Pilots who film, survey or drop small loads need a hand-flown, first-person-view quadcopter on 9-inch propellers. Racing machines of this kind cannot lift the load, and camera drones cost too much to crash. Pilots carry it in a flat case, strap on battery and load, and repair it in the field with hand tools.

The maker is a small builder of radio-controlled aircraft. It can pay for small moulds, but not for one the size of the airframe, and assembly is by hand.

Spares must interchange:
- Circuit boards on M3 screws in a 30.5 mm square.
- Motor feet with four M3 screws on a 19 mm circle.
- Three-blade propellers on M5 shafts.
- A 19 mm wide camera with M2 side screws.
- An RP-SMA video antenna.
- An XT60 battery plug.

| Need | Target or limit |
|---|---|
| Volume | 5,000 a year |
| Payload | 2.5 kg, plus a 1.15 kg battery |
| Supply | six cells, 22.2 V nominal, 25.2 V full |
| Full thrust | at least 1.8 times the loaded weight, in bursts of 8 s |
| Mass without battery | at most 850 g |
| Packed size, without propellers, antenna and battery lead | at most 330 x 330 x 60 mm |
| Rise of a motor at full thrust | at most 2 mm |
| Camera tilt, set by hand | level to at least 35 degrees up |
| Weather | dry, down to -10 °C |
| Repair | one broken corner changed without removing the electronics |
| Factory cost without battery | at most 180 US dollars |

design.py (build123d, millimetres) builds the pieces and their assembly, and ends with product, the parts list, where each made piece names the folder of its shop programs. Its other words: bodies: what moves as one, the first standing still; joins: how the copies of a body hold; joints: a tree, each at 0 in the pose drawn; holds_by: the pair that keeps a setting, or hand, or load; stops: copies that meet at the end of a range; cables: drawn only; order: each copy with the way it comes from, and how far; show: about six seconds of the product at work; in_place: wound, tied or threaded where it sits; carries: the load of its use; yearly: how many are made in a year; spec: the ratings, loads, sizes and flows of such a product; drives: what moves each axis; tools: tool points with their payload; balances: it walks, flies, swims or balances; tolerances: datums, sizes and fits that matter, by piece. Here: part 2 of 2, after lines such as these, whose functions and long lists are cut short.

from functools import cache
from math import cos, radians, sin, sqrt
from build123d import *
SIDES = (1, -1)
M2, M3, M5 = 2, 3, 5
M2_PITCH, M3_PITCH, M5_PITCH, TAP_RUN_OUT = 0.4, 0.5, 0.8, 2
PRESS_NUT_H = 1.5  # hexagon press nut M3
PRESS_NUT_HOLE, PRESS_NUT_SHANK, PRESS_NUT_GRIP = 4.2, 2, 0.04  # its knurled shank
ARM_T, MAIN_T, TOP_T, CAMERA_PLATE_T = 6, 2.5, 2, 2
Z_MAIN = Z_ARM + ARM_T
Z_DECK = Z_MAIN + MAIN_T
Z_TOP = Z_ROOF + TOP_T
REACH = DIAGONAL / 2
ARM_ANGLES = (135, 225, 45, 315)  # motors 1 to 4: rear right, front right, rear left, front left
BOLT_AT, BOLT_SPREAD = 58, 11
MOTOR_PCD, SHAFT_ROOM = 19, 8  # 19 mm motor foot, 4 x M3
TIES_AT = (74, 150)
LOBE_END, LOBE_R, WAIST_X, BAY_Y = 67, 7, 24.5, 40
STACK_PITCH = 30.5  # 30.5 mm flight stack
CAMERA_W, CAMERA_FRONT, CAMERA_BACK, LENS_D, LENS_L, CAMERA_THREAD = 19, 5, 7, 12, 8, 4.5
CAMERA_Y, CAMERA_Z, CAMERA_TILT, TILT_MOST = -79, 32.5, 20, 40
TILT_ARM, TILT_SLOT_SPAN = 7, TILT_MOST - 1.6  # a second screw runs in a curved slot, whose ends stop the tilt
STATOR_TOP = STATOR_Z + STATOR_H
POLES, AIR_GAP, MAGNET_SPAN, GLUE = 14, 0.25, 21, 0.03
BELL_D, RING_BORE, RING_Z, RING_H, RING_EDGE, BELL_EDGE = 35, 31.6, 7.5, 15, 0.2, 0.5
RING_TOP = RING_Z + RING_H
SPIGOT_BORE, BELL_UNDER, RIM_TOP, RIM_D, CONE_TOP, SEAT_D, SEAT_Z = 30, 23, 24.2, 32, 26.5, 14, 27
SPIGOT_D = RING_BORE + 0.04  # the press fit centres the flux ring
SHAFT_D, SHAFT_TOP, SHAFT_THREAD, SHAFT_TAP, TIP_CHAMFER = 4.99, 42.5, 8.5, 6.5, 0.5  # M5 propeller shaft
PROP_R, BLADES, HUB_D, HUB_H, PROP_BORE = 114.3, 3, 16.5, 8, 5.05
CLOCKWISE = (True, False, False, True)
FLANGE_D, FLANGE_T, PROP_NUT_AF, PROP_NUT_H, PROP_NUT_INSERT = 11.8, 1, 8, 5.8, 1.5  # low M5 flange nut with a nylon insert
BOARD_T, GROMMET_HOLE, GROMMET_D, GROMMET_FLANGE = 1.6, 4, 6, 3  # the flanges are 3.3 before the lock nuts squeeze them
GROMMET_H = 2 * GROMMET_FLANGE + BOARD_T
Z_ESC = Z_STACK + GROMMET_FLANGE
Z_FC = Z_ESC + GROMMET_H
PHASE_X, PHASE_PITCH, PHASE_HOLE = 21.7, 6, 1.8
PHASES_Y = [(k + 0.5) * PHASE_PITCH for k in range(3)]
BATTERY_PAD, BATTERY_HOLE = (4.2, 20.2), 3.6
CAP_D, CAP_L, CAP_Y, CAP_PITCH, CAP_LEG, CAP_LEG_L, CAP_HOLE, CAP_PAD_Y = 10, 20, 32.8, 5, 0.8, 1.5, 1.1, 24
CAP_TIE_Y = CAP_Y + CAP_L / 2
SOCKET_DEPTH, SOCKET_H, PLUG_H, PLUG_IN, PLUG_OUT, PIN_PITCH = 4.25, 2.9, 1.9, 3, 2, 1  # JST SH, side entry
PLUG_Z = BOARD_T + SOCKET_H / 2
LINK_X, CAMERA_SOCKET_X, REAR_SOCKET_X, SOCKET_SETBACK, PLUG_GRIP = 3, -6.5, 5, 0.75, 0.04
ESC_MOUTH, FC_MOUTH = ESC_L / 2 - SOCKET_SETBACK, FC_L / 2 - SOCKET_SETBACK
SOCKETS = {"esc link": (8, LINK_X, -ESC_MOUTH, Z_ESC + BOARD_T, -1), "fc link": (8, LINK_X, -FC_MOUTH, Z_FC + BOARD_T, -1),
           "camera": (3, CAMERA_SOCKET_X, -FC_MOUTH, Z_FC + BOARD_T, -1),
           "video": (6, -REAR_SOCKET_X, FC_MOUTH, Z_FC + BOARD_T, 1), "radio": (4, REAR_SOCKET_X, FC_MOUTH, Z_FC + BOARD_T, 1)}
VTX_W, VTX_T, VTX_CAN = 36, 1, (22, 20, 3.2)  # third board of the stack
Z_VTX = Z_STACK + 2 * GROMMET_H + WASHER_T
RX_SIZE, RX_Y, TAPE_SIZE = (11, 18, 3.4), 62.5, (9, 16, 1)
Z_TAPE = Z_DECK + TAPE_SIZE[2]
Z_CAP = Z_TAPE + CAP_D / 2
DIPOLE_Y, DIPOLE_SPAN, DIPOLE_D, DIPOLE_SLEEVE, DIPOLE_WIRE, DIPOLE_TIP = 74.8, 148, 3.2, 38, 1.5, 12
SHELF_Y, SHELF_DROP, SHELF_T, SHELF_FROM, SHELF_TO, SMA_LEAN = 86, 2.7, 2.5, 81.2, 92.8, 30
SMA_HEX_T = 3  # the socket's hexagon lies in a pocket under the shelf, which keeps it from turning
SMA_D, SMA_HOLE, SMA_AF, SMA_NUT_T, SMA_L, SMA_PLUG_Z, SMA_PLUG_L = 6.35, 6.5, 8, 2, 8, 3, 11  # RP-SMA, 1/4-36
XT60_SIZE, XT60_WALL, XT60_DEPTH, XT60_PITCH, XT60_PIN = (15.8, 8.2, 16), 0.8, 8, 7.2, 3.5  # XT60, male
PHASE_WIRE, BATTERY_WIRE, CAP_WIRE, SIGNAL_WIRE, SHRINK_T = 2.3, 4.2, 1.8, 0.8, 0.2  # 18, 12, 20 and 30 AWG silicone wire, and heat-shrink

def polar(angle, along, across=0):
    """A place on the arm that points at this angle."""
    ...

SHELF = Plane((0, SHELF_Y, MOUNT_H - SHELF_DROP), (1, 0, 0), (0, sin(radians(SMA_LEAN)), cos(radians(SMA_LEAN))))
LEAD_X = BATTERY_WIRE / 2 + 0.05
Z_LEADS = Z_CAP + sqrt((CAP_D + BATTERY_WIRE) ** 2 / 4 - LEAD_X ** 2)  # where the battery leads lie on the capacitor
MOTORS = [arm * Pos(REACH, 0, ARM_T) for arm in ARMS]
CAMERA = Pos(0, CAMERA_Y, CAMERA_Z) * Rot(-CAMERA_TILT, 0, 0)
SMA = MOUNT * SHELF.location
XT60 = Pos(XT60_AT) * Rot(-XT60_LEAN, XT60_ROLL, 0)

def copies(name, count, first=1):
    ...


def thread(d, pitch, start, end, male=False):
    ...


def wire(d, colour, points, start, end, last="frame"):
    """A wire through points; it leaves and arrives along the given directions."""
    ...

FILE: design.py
def phase_leads():
    """Three leads from under each winding, sleeved where they leave it, along the arm and over its nuts, to the side pads of the speed controller."""
    r, sleeve = PHASE_WIRE / 2, PHASE_WIRE + 2 * SHRINK_T
    for angle in ARM_ANGLES:
        sx, sy = (1 if v > 0 else -1 for v in polar(angle, 1))
        for k, pad_y in enumerate(PHASES_Y):
            lane, wide = (k - 1) * (PHASE_WIRE + 0.05), (k - 1) * (sleeve + 0.05)
            along = [(REACH - 11, wide, 5.4), (REACH - 17, wide, 5.3), (REACH - 24, wide, 3.8), (TIES_AT[1], lane, 2.2), (130, 1.4 * lane, r + 0.1), (112, 1.7 * lane, r + 0.1),
                     (92, 1.4 * lane, r + 0.1), (TIES_AT[0], lane, 2.2), (LOBE_END, lane - 0.5, MAIN_T + r + 0.6), (BOLT_AT, lane - 1.5, MAIN_T + PRESS_NUT_H + r + 0.3), (45, lane - 4.5, 8)]
            points = [(*polar(45, u, v), Z_MAIN + z) for u, v, z in along]
            points += [(PHASE_X + 5.4 - 0.8 * k, pad_y + 9 - 2.4 * k, Z_ESC + BOARD_T + r + 0.4), (PHASE_X, pad_y, Z_ESC + BOARD_T + r)]
            points, slope = [(sx * x, sy * y, z) for x, y, z in points], (-sx, -sy, -0.4)
            yield wire(sleeve, "black", points[:3], (-sx, -sy, 0), slope)
            yield wire(PHASE_WIRE, "black", points[2:], slope, (-0.6 * sx, -0.8 * sy, 0))


def battery_leads():
    """From the pads over the capacitor, where the tie takes their pull, and up through the rear notch; two short flexible leads reach the capacitor."""
    r, way = BATTERY_WIRE / 2, (XT60 * Pos(0, 0, 1)).position - XT60.position
    for s, colour in ((1, "red"), (-1, "black")):
        sleeve, pin = ((XT60 * Pos(s * XT60_PITCH / 2, 0, z)).position for z in (-14, 0))
        points = [(s * BATTERY_PAD[0], BATTERY_PAD[1], Z_ESC + BOARD_T + r), (s * 3, CAP_Y, Z_LEADS), (s * LEAD_X, CAP_TIE_Y, Z_LEADS), (s * LEAD_X, 55, 28), (s * LEAD_X, 68, 36.5),
                  (s * LEAD_X, 78.2, 48), (s * 2.4 - 1, 88, 64), sleeve]
        yield wire(BATTERY_WIRE, colour, points, (0, 1, 0.2), way)
        yield wire(BATTERY_WIRE + 2 * SHRINK_T, "black", [sleeve, pin], way, way)  # heat-shrink over the solder cup
        yield wire(CAP_WIRE, colour, [(s * CAP_PITCH / 2, CAP_PAD_Y, Z_ESC - CAP_WIRE / 2), (s * CAP_PITCH / 2, CAP_Y - CAP_LEG_L, Z_CAP)], (0, 1, -0.1), (0, 1, 0.2))


def harness(port, colours, route, end, last="frame"):
    """Wires side by side from a plug; a way without a colour is empty."""
    ways, x, y, z, way = SOCKETS[port]
    for k, colour in enumerate(colours):
        lane = Vector((k - (ways - 1) / 2) * PIN_PITCH, 0, 0)
        points = [(x, y + way * PLUG_OUT, z + SOCKET_H / 2), *route]
        if colour:
            yield wire(SIGNAL_WIRE, colour, [Vector(p) + lane for p in points], (0, way, 0), end, last)


def handed(n):
    """Shaft, propeller and nut of a rotor: each thread has the hand that the propeller's drag tightens."""
    names = ("Motor shaft LH", "Propeller CW", "Silver propeller nut") if CLOCKWISE[n - 1] else ("Motor shaft RH", "Propeller CCW", "Black propeller nut")
    return [f"{name}-{CLOCKWISE[:n].count(CLOCKWISE[n - 1])}" for name in names]


def magnets(n):
    return [copy for name in ("Magnet", "South magnet") for copy in copies(name, POLES // 2, POLES // 2 * (n - 1) + 1)]


def rotor(n):
    return [*handed(n), *magnets(n), *copies("Bearing inner ring", 2, 2 * n - 1),
            *(f"{name}-{n}" for name in ("Bell", "Flux ring", "Balancing putty", "Shaft O-ring", "Shaft washer", "Shaft screw"))]


ABOVE, BELOW = (0, 0, 1), (0, 0, -1)
SMA_WAY = tuple(SHELF.z_dir)
MOTOR_NUMBERS = (1, 2, 3, 4)


def put(names, way=None, travel=20):
    return {"put": names, "from": list(way), "travel": travel} if way else {"put": names}


def motor_steps(n):
    """Once its magnets have set, the rotor is spun on its journal and balanced with putty to grade G6.3 (0.15 g mm)."""
    lower, upper = ([f"Bearing outer ring-{k}", f"Bearing inner ring-{k}"] for k in (2 * n - 1, 2 * n))
    return [{"group": f"rotor {n}", "steps": [put([f"Bell-{n}"]), put(handed(n)[:1], BELOW, 25), put([f"Flux ring-{n}"], BELOW, 25),
                                              put(magnets(n), BELOW, 25), put([f"Balancing putty-{n}"], BELOW, 25)]},
            {"group": f"motor {n}", "steps": [put([f"Motor base-{n}"]), put(lower, BELOW), put(upper, ABOVE), put([f"Stator-{n}", f"Stator winding-{n}"], ABOVE),
                                              put([f"@rotor {n}"], ABOVE, 25), *(put([f"Shaft {name}-{n}"], BELOW) for name in ("O-ring", "washer", "screw"))]},
            put([f"@motor {n}"], ABOVE)]


def carbon(folder):
    return {"folder": folder, "material": "carbon fibre", "finish": "#1d1e21 plastic"}


def unit(name, material, finish, grams, **more):
    return {"bought": name, "material": material, "finish": finish, "grams": grams, **more}


def blackened(size):
    return {"bought": size, "finish": "blackened steel"}


STATOR_UNIT = "wound motor stator 2812, 12 slots, 1100 KV, 25.2 V 40 A"
CAMERA_UNIT = "waterproof FPV micro camera 19 x 19, 5 V 0.5 W"
VTX_UNIT = "video transmitter module 5.8 GHz 1 W, 7 to 27 V"
ANTENNA_UNIT = "video antenna 5.8 GHz LHCP, 150 mm, RP-SMA"
XT60_UNIT = "XT60 battery plug, male, 60 A"
PROP_NUT = "flange lock nut M5 with nylon insert, low form"
MAGNET = "arc magnet N52H, 12 x 5.5 x 1.5"
PORT_WAYS = (("Link", 8), ("Video", 6), ("Radio", 4), ("Camera", 3))
PROP_NUT_THREAD = thread(M5, M5_PITCH, (0, 0, 0), (0, 0, PROP_NUT_H))
SHAFT_END = thread(M5, M5_PITCH, (0, 0, SHAFT_TOP - SHAFT_THREAD), (0, 0, SHAFT_TOP), True)
SMA_PITCH = 25.4 / 36
KV, CELL_VOLTS, CELLS, FULL_VOLTS, RATED_AMPS, PEAK_AMPS, BURST_AMPS = 1100, 3.7, 6, 25.2, 25, 40, 120
PAYLOAD_KG, BATTERY_KG, THRUST = 2.5, 1.15, 25  # full thrust of one rotor in newtons, rounded up
TORQUE_PER_AMP = 9.55 / KV
PEAK_RPM, PHASE_OHMS = 13700, 0.1  # where the propeller takes the peak torque; winding, bridge and leads in series
PEAK_VOLTS = PEAK_RPM / KV + PEAK_AMPS * PHASE_OHMS  # all that a bridge gives its motor at full throttle

product = {
    "name": "9-inch heavy-lift FPV quadcopter",
    "yearly": 5000,
    "pieces": {
        "Main plate": carbon("main_plate"), "Belly plate": carbon("belly_plate"), "Top plate": carbon("top_plate"),
        "Arm": carbon("arm"), "Side brace": carbon("side_brace"), "Camera plate": carbon("camera_plate"),
        "Standoff": {"folder": "standoff", "material": "aluminium 6061-T6", "finish": "#b3202a anodised aluminium"},
        "Rear standoff": {"folder": "rear_standoff", "material": "aluminium 6061-T6", "finish": "#b3202a anodised aluminium"},
        "Antenna mount": {"folder": "antenna_mount", "material": "TPU", "finish": "black plastic"},
        "Motor base": {"folder": "motor_base", "material": "aluminium 7075-T6", "finish": "black anodised"},
        "Bell": {"folder": "bell", "material": "aluminium 7075-T6", "finish": "black anodised"},
        "Flux ring": {"folder": "flux_ring", "material": "mild steel S235", "finish": "#1c1c20 paint"},
        "Motor shaft LH": {"folder": "motor_shaft_lh", "material": "stainless steel 420", "finish": "blackened steel", "threads": [{**SHAFT_END, "left": True}]},
        "Motor shaft RH": {"folder": "motor_shaft_rh", "material": "stainless steel 420", "finish": "blackened steel", "threads": [SHAFT_END]},
        "Propeller CW": {"folder": "propeller_cw", "material": "PA6-GF30", "finish": "#2c2f38 plastic"},
        "Propeller CCW": {"folder": "propeller_ccw", "material": "PA6-GF30", "finish": "#2c2f38 plastic"},
        "Speed controller": {"folder": "speed_controller", "material": "FR4", "finish": "black plastic"},
        "Flight controller": {"folder": "flight_controller", "material": "FR4", "finish": "black plastic"},
        "Stator": unit(STATOR_UNIT, "electrical steel", "#27402f paint", 19),
        "Stator winding": unit(STATOR_UNIT, "copper", "copper", 12),
        "Magnet": unit(MAGNET + ", north inside", "neodymium", "nickel", 0.75), "South magnet": unit(MAGNET + ", south inside", "neodymium", "nickel", 0.75),
        "Balancing putty": unit("epoxy balancing putty", "epoxy", "#35507a plastic", 0.02),
        "Bearing outer ring": {"bought": "BEARING 685"}, "Bearing inner ring": {"bought": "BEARING 685"},
        # Shaft, motor, brace, deck and top screws, arm bolts and stack nuts go in with thread locker, and the stack screws are threaded to the head
        "Shaft O-ring": {"bought": "ORING 5x1"}, "Shaft washer": {"bought": "ISO7089 M3"}, "Shaft screw": blackened("ISO7380 M3x6"),
        "Silver propeller nut": unit(PROP_NUT + ", left-hand", "steel", "zinc steel", 2, threads=[{**PROP_NUT_THREAD, "left": True}]),
        "Black propeller nut": unit(PROP_NUT + ", black", "steel", "blackened steel", 2, threads=[PROP_NUT_THREAD]),
        "Deck screw": blackened("ISO7380 M3x8"), "Top screw": blackened("ISO7380 M3x8"), "Motor screw": blackened("ISO7380 M3x10"),
        "Brace screw": blackened("ISO7380 M3x12"), "Arm bolt": blackened("ISO7380 M3x12"), "Stack screw": blackened("ISO7380 M3x35"),
        "Arm nut": unit("hexagon press nut M3, knurled shank 4.2 x 2", "steel", "zinc steel", 0.3, threads=[thread(M3, M3_PITCH, (0, 0, -PRESS_NUT_SHANK), (0, 0, PRESS_NUT_H))]),
        "Stack nut": blackened("ISO4032 M3"), "Stack lock nut": blackened("ISO10511 M3"),
        "Camera screw": blackened("ISO4762 M2x6"), "Camera washer": blackened("ISO7089 M2"),  # the screws have a nylon locking patch
        "Transmitter washer": {"bought": "NYLON M3", "finish": "black plastic"},
        "Grommet": unit("silicone damping grommet M3, for a 4 mm hole", "silicone", "black rubber", 0.16),
        "Heat sensor": unit("NTC thermistor 10 kilohm, 0805", "ceramic", "black plastic", 0.01),
        "Capacitor": unit("electrolytic capacitor 1000 uF 35 V, low ESR, 10 x 20", "aluminium", "#20242c plastic", 2.6),
        **{f"{name} socket": unit(f"JST SH socket, {n} ways, side entry", "PA6", "#e8e2d0 plastic", 0.03 * n) for name, n in PORT_WAYS},
        **{f"{name} plug": unit(f"JST SH plug, {n} ways", "PBT", "white plastic", 0.02 * n) for name, n in PORT_WAYS},
        "Camera": unit(CAMERA_UNIT, "ABS", "#15161c plastic", 5.5, threads=[thread(M2, M2_PITCH, (s * CAMERA_W / 2, 0, z), (s * (CAMERA_W / 2 - CAMERA_THREAD), 0, z)) for s in SIDES for z in (0, -TILT_ARM)]),
        "Camera lens": unit(CAMERA_UNIT, "glass", "#26324a plastic", 0.3),
        "Video transmitter": unit(VTX_UNIT, "FR4", "black plastic", 4.5), "Transmitter shield": unit(VTX_UNIT, "nickel silver", "nickel", 3.5),
        "Receiver": unit("radio receiver module, ExpressLRS, 5 V 0.3 W, sleeved", "FR4", "#23262b plastic", 1.2),
        "Foam tape": unit("double-sided foam tape 9 x 16 x 1", "foam", "grey rubber", 0.05),
        "Receiver dipole": unit("T dipole antenna with coaxial lead", "copper and PVC", "black plastic", 3),
        "Antenna socket": unit("RP-SMA bulkhead socket with pigtail", "brass", "gold", 2.8, threads=[thread(SMA_D, SMA_PITCH, (0, 0, -SHELF_T), (0, 0, SMA_L), True)]),
        "Antenna socket nut": unit("SMA panel nut 1/4-36", "brass", "gold", 0.4, threads=[thread(SMA_D, SMA_PITCH, (0, 0, 0), (0, 0, SMA_NUT_T))]),
        "Antenna plug": unit(ANTENNA_UNIT, "brass", "gold", 2.7, threads=[thread(SMA_D, SMA_PITCH, (0, 0, SMA_PLUG_Z), (0, 0, SMA_L))]),
        "Video antenna": unit(ANTENNA_UNIT, "coaxial cable and PC", "#1b1c20 plastic", 7),
        "Battery plug": unit(XT60_UNIT, "PA6", "#f5b921 plastic", 1.6), "Battery plug pin": unit(XT60_UNIT, "brass", "gold", 1),
        "Arm tie": unit("cable tie 2.5 x 100, nylon, 80 N", "pa66", "black plastic", 0.2, flexible=True),
        "Lead tie": unit("cable tie 2.5 x 100, nylon, 80 N", "pa66", "black plastic", 0.2, flexible=True),
        "Dipole tie": unit("cable tie 2.5 x 60, nylon, 80 N", "pa66", "black plastic", 0.1, flexible=True),
    },
    # Spigot and flux ring are finished to IT7 about their drawn sizes, so that the press fit stays tight in frost
    "tolerances": {"Bell": {"features": [{"at": [SPIGOT_D / 2, 0, (STATOR_TOP + RING_TOP) / 2], "size": "js7"}]},
                   "Flux ring": {"features": [{"at": [RING_BORE / 2, 0, (STATOR_TOP + RING_TOP) / 2], "size": "JS7"}]}},
    "bodies": {"frame": [], **{f"rotor {n}": rotor(n) for n in MOTOR_NUMBERS}, "camera": ["Camera-1", "Camera lens-1", *copies("Camera screw", 4), *copies("Camera washer", 4)]},
    "joins": [
        *([f"Stator-{n}", f"Motor base-{n}", "glue"] for n in MOTOR_NUMBERS),
        *([f"Bearing outer ring-{k}", f"Motor base-{n}", "press"] for n in MOTOR_NUMBERS for k in (2 * n - 1, 2 * n)),
        *([handed(n)[0], f"Bell-{n}", "press"] for n in MOTOR_NUMBERS),
        *([f"Flux ring-{n}", f"Bell-{n}", "press"] for n in MOTOR_NUMBERS),
        *([name, f"Flux ring-{n}", "glue"] for n in MOTOR_NUMBERS for name in (*magnets(n), f"Balancing putty-{n}")),
        *([name, "Main plate-1", "press"] for name in copies("Arm nut", 8)),
        ["Link socket-1", "Speed controller-1", "solder"],
        *([name, "Speed controller-1", "solder"] for name in copies("Heat sensor", 4)),
        *([name, "Flight controller-1", "solder"] for name in ("Link socket-2", "Camera socket-1", "Video socket-1", "Radio socket-1")),
        *([f"{name} plug-{k}", f"{name} socket-{k}", "press"] for name, k in (("Link", 1), ("Link", 2), ("Video", 1), ("Radio", 1), ("Camera", 1))),  # held by contacts and friction ribs
        *([tape, name, "glue"] for tape, load in zip(copies("Foam tape", 2), ("Receiver-1", "Capacitor-1")) for name in ("Main plate-1", load)),  # the tape's own adhesive
        *(["Antenna mount-1", name, "press"] for name in copies("Rear standoff", 2)),
        *(["Lead tie-1", name, "tie"] for name in ("Capacitor-1", "Main plate-1")),
        *([name, f"Arm-{n}", "tie"] for n in MOTOR_NUMBERS for name in copies("Arm tie", 2, 2 * n - 1)),
        *([name, other, "tie"] for name in copies("Dipole tie", 2) for other in ("Receiver dipole-1", "Main plate-1")),
    ],
    "joints": [
        *({"name": f"rotor {n}", "type": "hinge", "on": "frame", "moves": f"rotor {n}", "at": list(m.position), "axis": [0, 0, 1]} for n, m in zip(MOTOR_NUMBERS, MOTORS)),
        {"name": "camera tilt", "type": "hinge", "on": "frame", "moves": "camera", "at": [0, CAMERA_Y, CAMERA_Z], "axis": [-1, 0, 0],
         "range": [-CAMERA_TILT, TILT_MOST - CAMERA_TILT], "holds_by": ["Camera-1", "Camera plate-1"]},  # slacken the four screws, tilt, and clamp the case to the plates
    ],
    "stops": [{"joint": "camera tilt", "at": end - CAMERA_TILT, "between": ["Camera screw-2", "Camera plate-1"]} for end in (0, TILT_MOST)],
    "drives": [{"joint": f"rotor {n}", "by": [f"Stator-{n}", f"Flux ring-{n}"], "rated": round(TORQUE_PER_AMP * RATED_AMPS, 2), "peak": round(TORQUE_PER_AMP * PEAK_AMPS, 2),
                "speed": round(6 * KV * CELLS * CELL_VOLTS), "brake": False} for n in MOTOR_NUMBERS],  # unloaded speed; with its propeller the current limit holds it to 13,700 rpm
    "tools": [{"on": "Top plate-1", "at": [0, 0, Z_TOP], "payload_kg": PAYLOAD_KG}],  # battery and payload are strapped on through the slots; neither they nor the strap are drawn
    "carries": [{"on": ["Top plate-1"], "newtons": round(9.81 * (PAYLOAD_KG + BATTERY_KG))}],
    "balances": True,

    # Rails: battery, 22.2 V (25.2 V full), from the 60 A XT60 plug by two 12 AWG leads to the speed controller. The bridges step the volts down, so the battery gives less than the motors carry:
    #   40 A in a loaded hover, 56 A with all four at their rated 25 A (12.4 V each), 119 A for 10 s at their 40 A peak (16.5 V each).
    #   A suppressor clamps the rail under 35 V; the transistors bear 40 V, the regulators 36 V, and nothing else hangs on it but the 1000 uF capacitor, by two 20 AWG leads.
    #   10 V 0.2 A (gate drivers) and 3.3 V 0.1 A (channel processors) come from regulators on the speed controller.
    #   10 V 0.6 A (transmitter), 5 V 0.6 A (camera, receiver) and 3.3 V 0.4 A (processor, inertial sensor, text overlay) come from regulators on the flight controller.
    # Motors 1 to 4: one three-phase bridge each on the speed controller (six 5 x 6 mm transistors of 1.2 milliohm, 24 kHz), three 18 AWG leads, 25 A and 40 A for 10 s; no brakes or encoders.
    # Current limit: each channel processor reads its motor's speed and volts from the phases, gives it no more than 4 V over its back-EMF (40 A), and stops it when it stalls.
    #   All four also read the battery's shunt (15 mV/A, to 220 A), and take the throttle back above 120 A, or after 10 s above 60 A.
    #   Each also reads the heat sensor beside its bridge, and reports it over the telemetry wire.
    # Link harness, 8 wires: battery, ground, current reading, telemetry and four throttle signals.
    # Camera, 3 ways: 5 V, ground, video. Transmitter, 6 ways with 4 wires: 10 V, ground, video, control. Receiver, 4 ways: 5 V, ground, serial pair.
    # Stop: disarming or a lost radio link cuts the throttle signals; pulling the XT60 plug isolates the aircraft.
    # There is no fuse; the flight controller shows the pilot the volts and current of the battery.
    "cables": [
        *phase_leads(), *battery_leads(),
        *harness("fc link", ("red", "black", "white", "white", "yellow", "green", "blue", "orange"),
                 [(LINK_X, -ESC_MOUTH - PLUG_OUT, Z_FC + PLUG_Z), (LINK_X, -ESC_MOUTH - PLUG_OUT - GROMMET_H / 2, Z_FC + PLUG_Z - GROMMET_H / 2), (LINK_X, -ESC_MOUTH - PLUG_OUT, Z_ESC + PLUG_Z)], (0, 1, 0)),
        *harness("camera", ("red", "black", "yellow"), [(-5.5, -28, 33), (0, -38, 40), (-3.5, -49, 36), (-5.5, -60, 27), (CAMERA * Pos(-5.5, CAMERA_BACK, -3)).position],
                 (0, -cos(radians(CAMERA_TILT)), sin(radians(CAMERA_TILT))), "camera"),
        *harness("video", ("red", "black", None, None, "yellow", "blue"), [(-REAR_SOCKET_X, y, z) for y, z in ((23.2, 30.3), (24.6, 33), (23.3, 35.7), (20, 36), (VTX_W / 2 - 3, Z_VTX + VTX_T + SIGNAL_WIRE / 2))], (0, -1, -0.3)),
        *harness("radio", ("red", "black", "white", "green"), [(5.5, 30, 31), (9, 41, 28.5), (8, 52, 24), (3, RX_Y - 4, Z_TAPE + RX_SIZE[2])], (-0.2, 0.2, -1)),
        wire(1.1, "black", [(0, RX_Y + 4, Z_TAPE + RX_SIZE[2]), (0, RX_Y + 8, 21.5), (0, DIPOLE_Y, Z_DECK + DIPOLE_D)], ABOVE, BELOW),
        wire(1.8, "black", [(4, VTX_CAN[1] / 2, Z_VTX + VTX_T + VTX_CAN[2] / 2), (5.5, 30, 36.5), (7.2, 50, 34), (5.5, 66, 27), (0.5, 76, 30), (SMA * Pos(0, 0, -SHELF_T - SMA_HEX_T - 2)).position], (0, 1, 0), SMA_WAY),
    ],
    "order": [
        # The stack screws stand up through the belly plate as pilots for the forked arm roots and for the main plate
        put(["Belly plate-1"]), put(copies("Stack screw", 4), BELOW, 40), *(put([name], ABOVE, 40) for name in copies("Arm", 4)),
        {"group": "deck", "steps": [put(["Main plate-1"]), put(copies("Arm nut", 8), ABOVE), put(copies("Standoff", 5) + copies("Rear standoff", 2), ABOVE), put(copies("Deck screw", 7), BELOW)]},
        put(["@deck"], ABOVE, 40), put(copies("Stack nut", 4), ABOVE, 40), put(copies("Arm bolt", 8), BELOW),  # drawn tight only when the braces have squared the arms
        *(step for n in MOTOR_NUMBERS for step in motor_steps(n)),
        put(copies("Motor screw", 8), BELOW), put(copies("Side brace", 2), BELOW), put(copies("Brace screw", 8), BELOW),
        put(["Receiver dipole-1"], (0, -0.3, 1), 40), {"put": copies("Dipole tie", 2), "in_place": "tied"},
        put(copies("Foam tape", 2), ABOVE, 40), put(["Receiver-1", "Capacitor-1"], ABOVE, 40),
        {"group": "speed controller", "steps": [put(["Speed controller-1"]), put(["Link socket-1", *copies("Heat sensor", 4)], ABOVE), put(copies("Grommet", 4), ABOVE)]},
        put(["@speed controller"], ABOVE, 40), {"put": [*copies("Arm tie", 8), "Lead tie-1"], "in_place": "tied"},
        {"group": "flight controller", "steps": [put(["Flight controller-1"]), put(["Link socket-2", "Camera socket-1", "Video socket-1", "Radio socket-1"], ABOVE), put(copies("Grommet", 4, 5), ABOVE)]},
        put(["@flight controller"], ABOVE, 40),
        put([*copies("Link plug", 2), "Camera plug-1"], (0, -1, 0), 4), put(["Video plug-1", "Radio plug-1"], (0, 1, 0), 4),
        put(copies("Transmitter washer", 4), ABOVE), put(["Video transmitter-1", "Transmitter shield-1"], ABOVE), put(copies("Stack lock nut", 4), ABOVE),
        {"group": "camera", "steps": [put(["Camera-1", "Camera lens-1"]), *(put(names, (s, 0, 0)) for k, s in enumerate(SIDES, 1) for names in ([f"Camera plate-{k}"], copies("Camera washer", 2, 2 * k - 1), copies("Camera screw", 2, 2 * k - 1)))]},
        put(["@camera"], ABOVE, 45),
        {"group": "tail", "steps": [put(["Antenna mount-1"]), put(["Antenna socket-1"], [-v for v in SMA_WAY]), put(["Antenna socket nut-1"], SMA_WAY)]},
        put(["@tail"], ABOVE), put(["Top plate-1"], ABOVE), put(copies("Top screw", 7), ABOVE), put(["Antenna plug-1", "Video antenna-1"], SMA_WAY, 8),
        put(["Battery plug-1", *copies("Battery plug pin", 2)], ABOVE),
        put(copies("Propeller CW", 2) + copies("Propeller CCW", 2), ABOVE), put(copies("Silver propeller nut", 2) + copies("Black propeller nut", 2), ABOVE),
    ],
    "show": [
        {"move": {"camera tilt": -CAMERA_TILT}, "seconds": 0.7}, {"move": {"camera tilt": TILT_MOST - CAMERA_TILT}, "seconds": 0.8},
        *({"move": {f"rotor {n}": -turn if cw else turn for n, cw in zip(MOTOR_NUMBERS, CLOCKWISE)}, "seconds": seconds, "steady": True} for turn, seconds in ((360, 1.5), (2520, 3))),
    ],
    "spec": {"grams": 778, "volts": FULL_VOLTS, "mates": [["Motor base-1", f"PCD {MOTOR_PCD}"], ["Main plate-1", f"holes {STACK_PITCH}"]],
             "loads": [{"on": handed(n)[1], "newtons": THRUST, "way": list(ABOVE), "at": [*tuple(m.position)[:2], Z_MAIN + SEAT_Z + HUB_H]} for n, m in zip(MOTOR_NUMBERS, MOTORS)]},
}
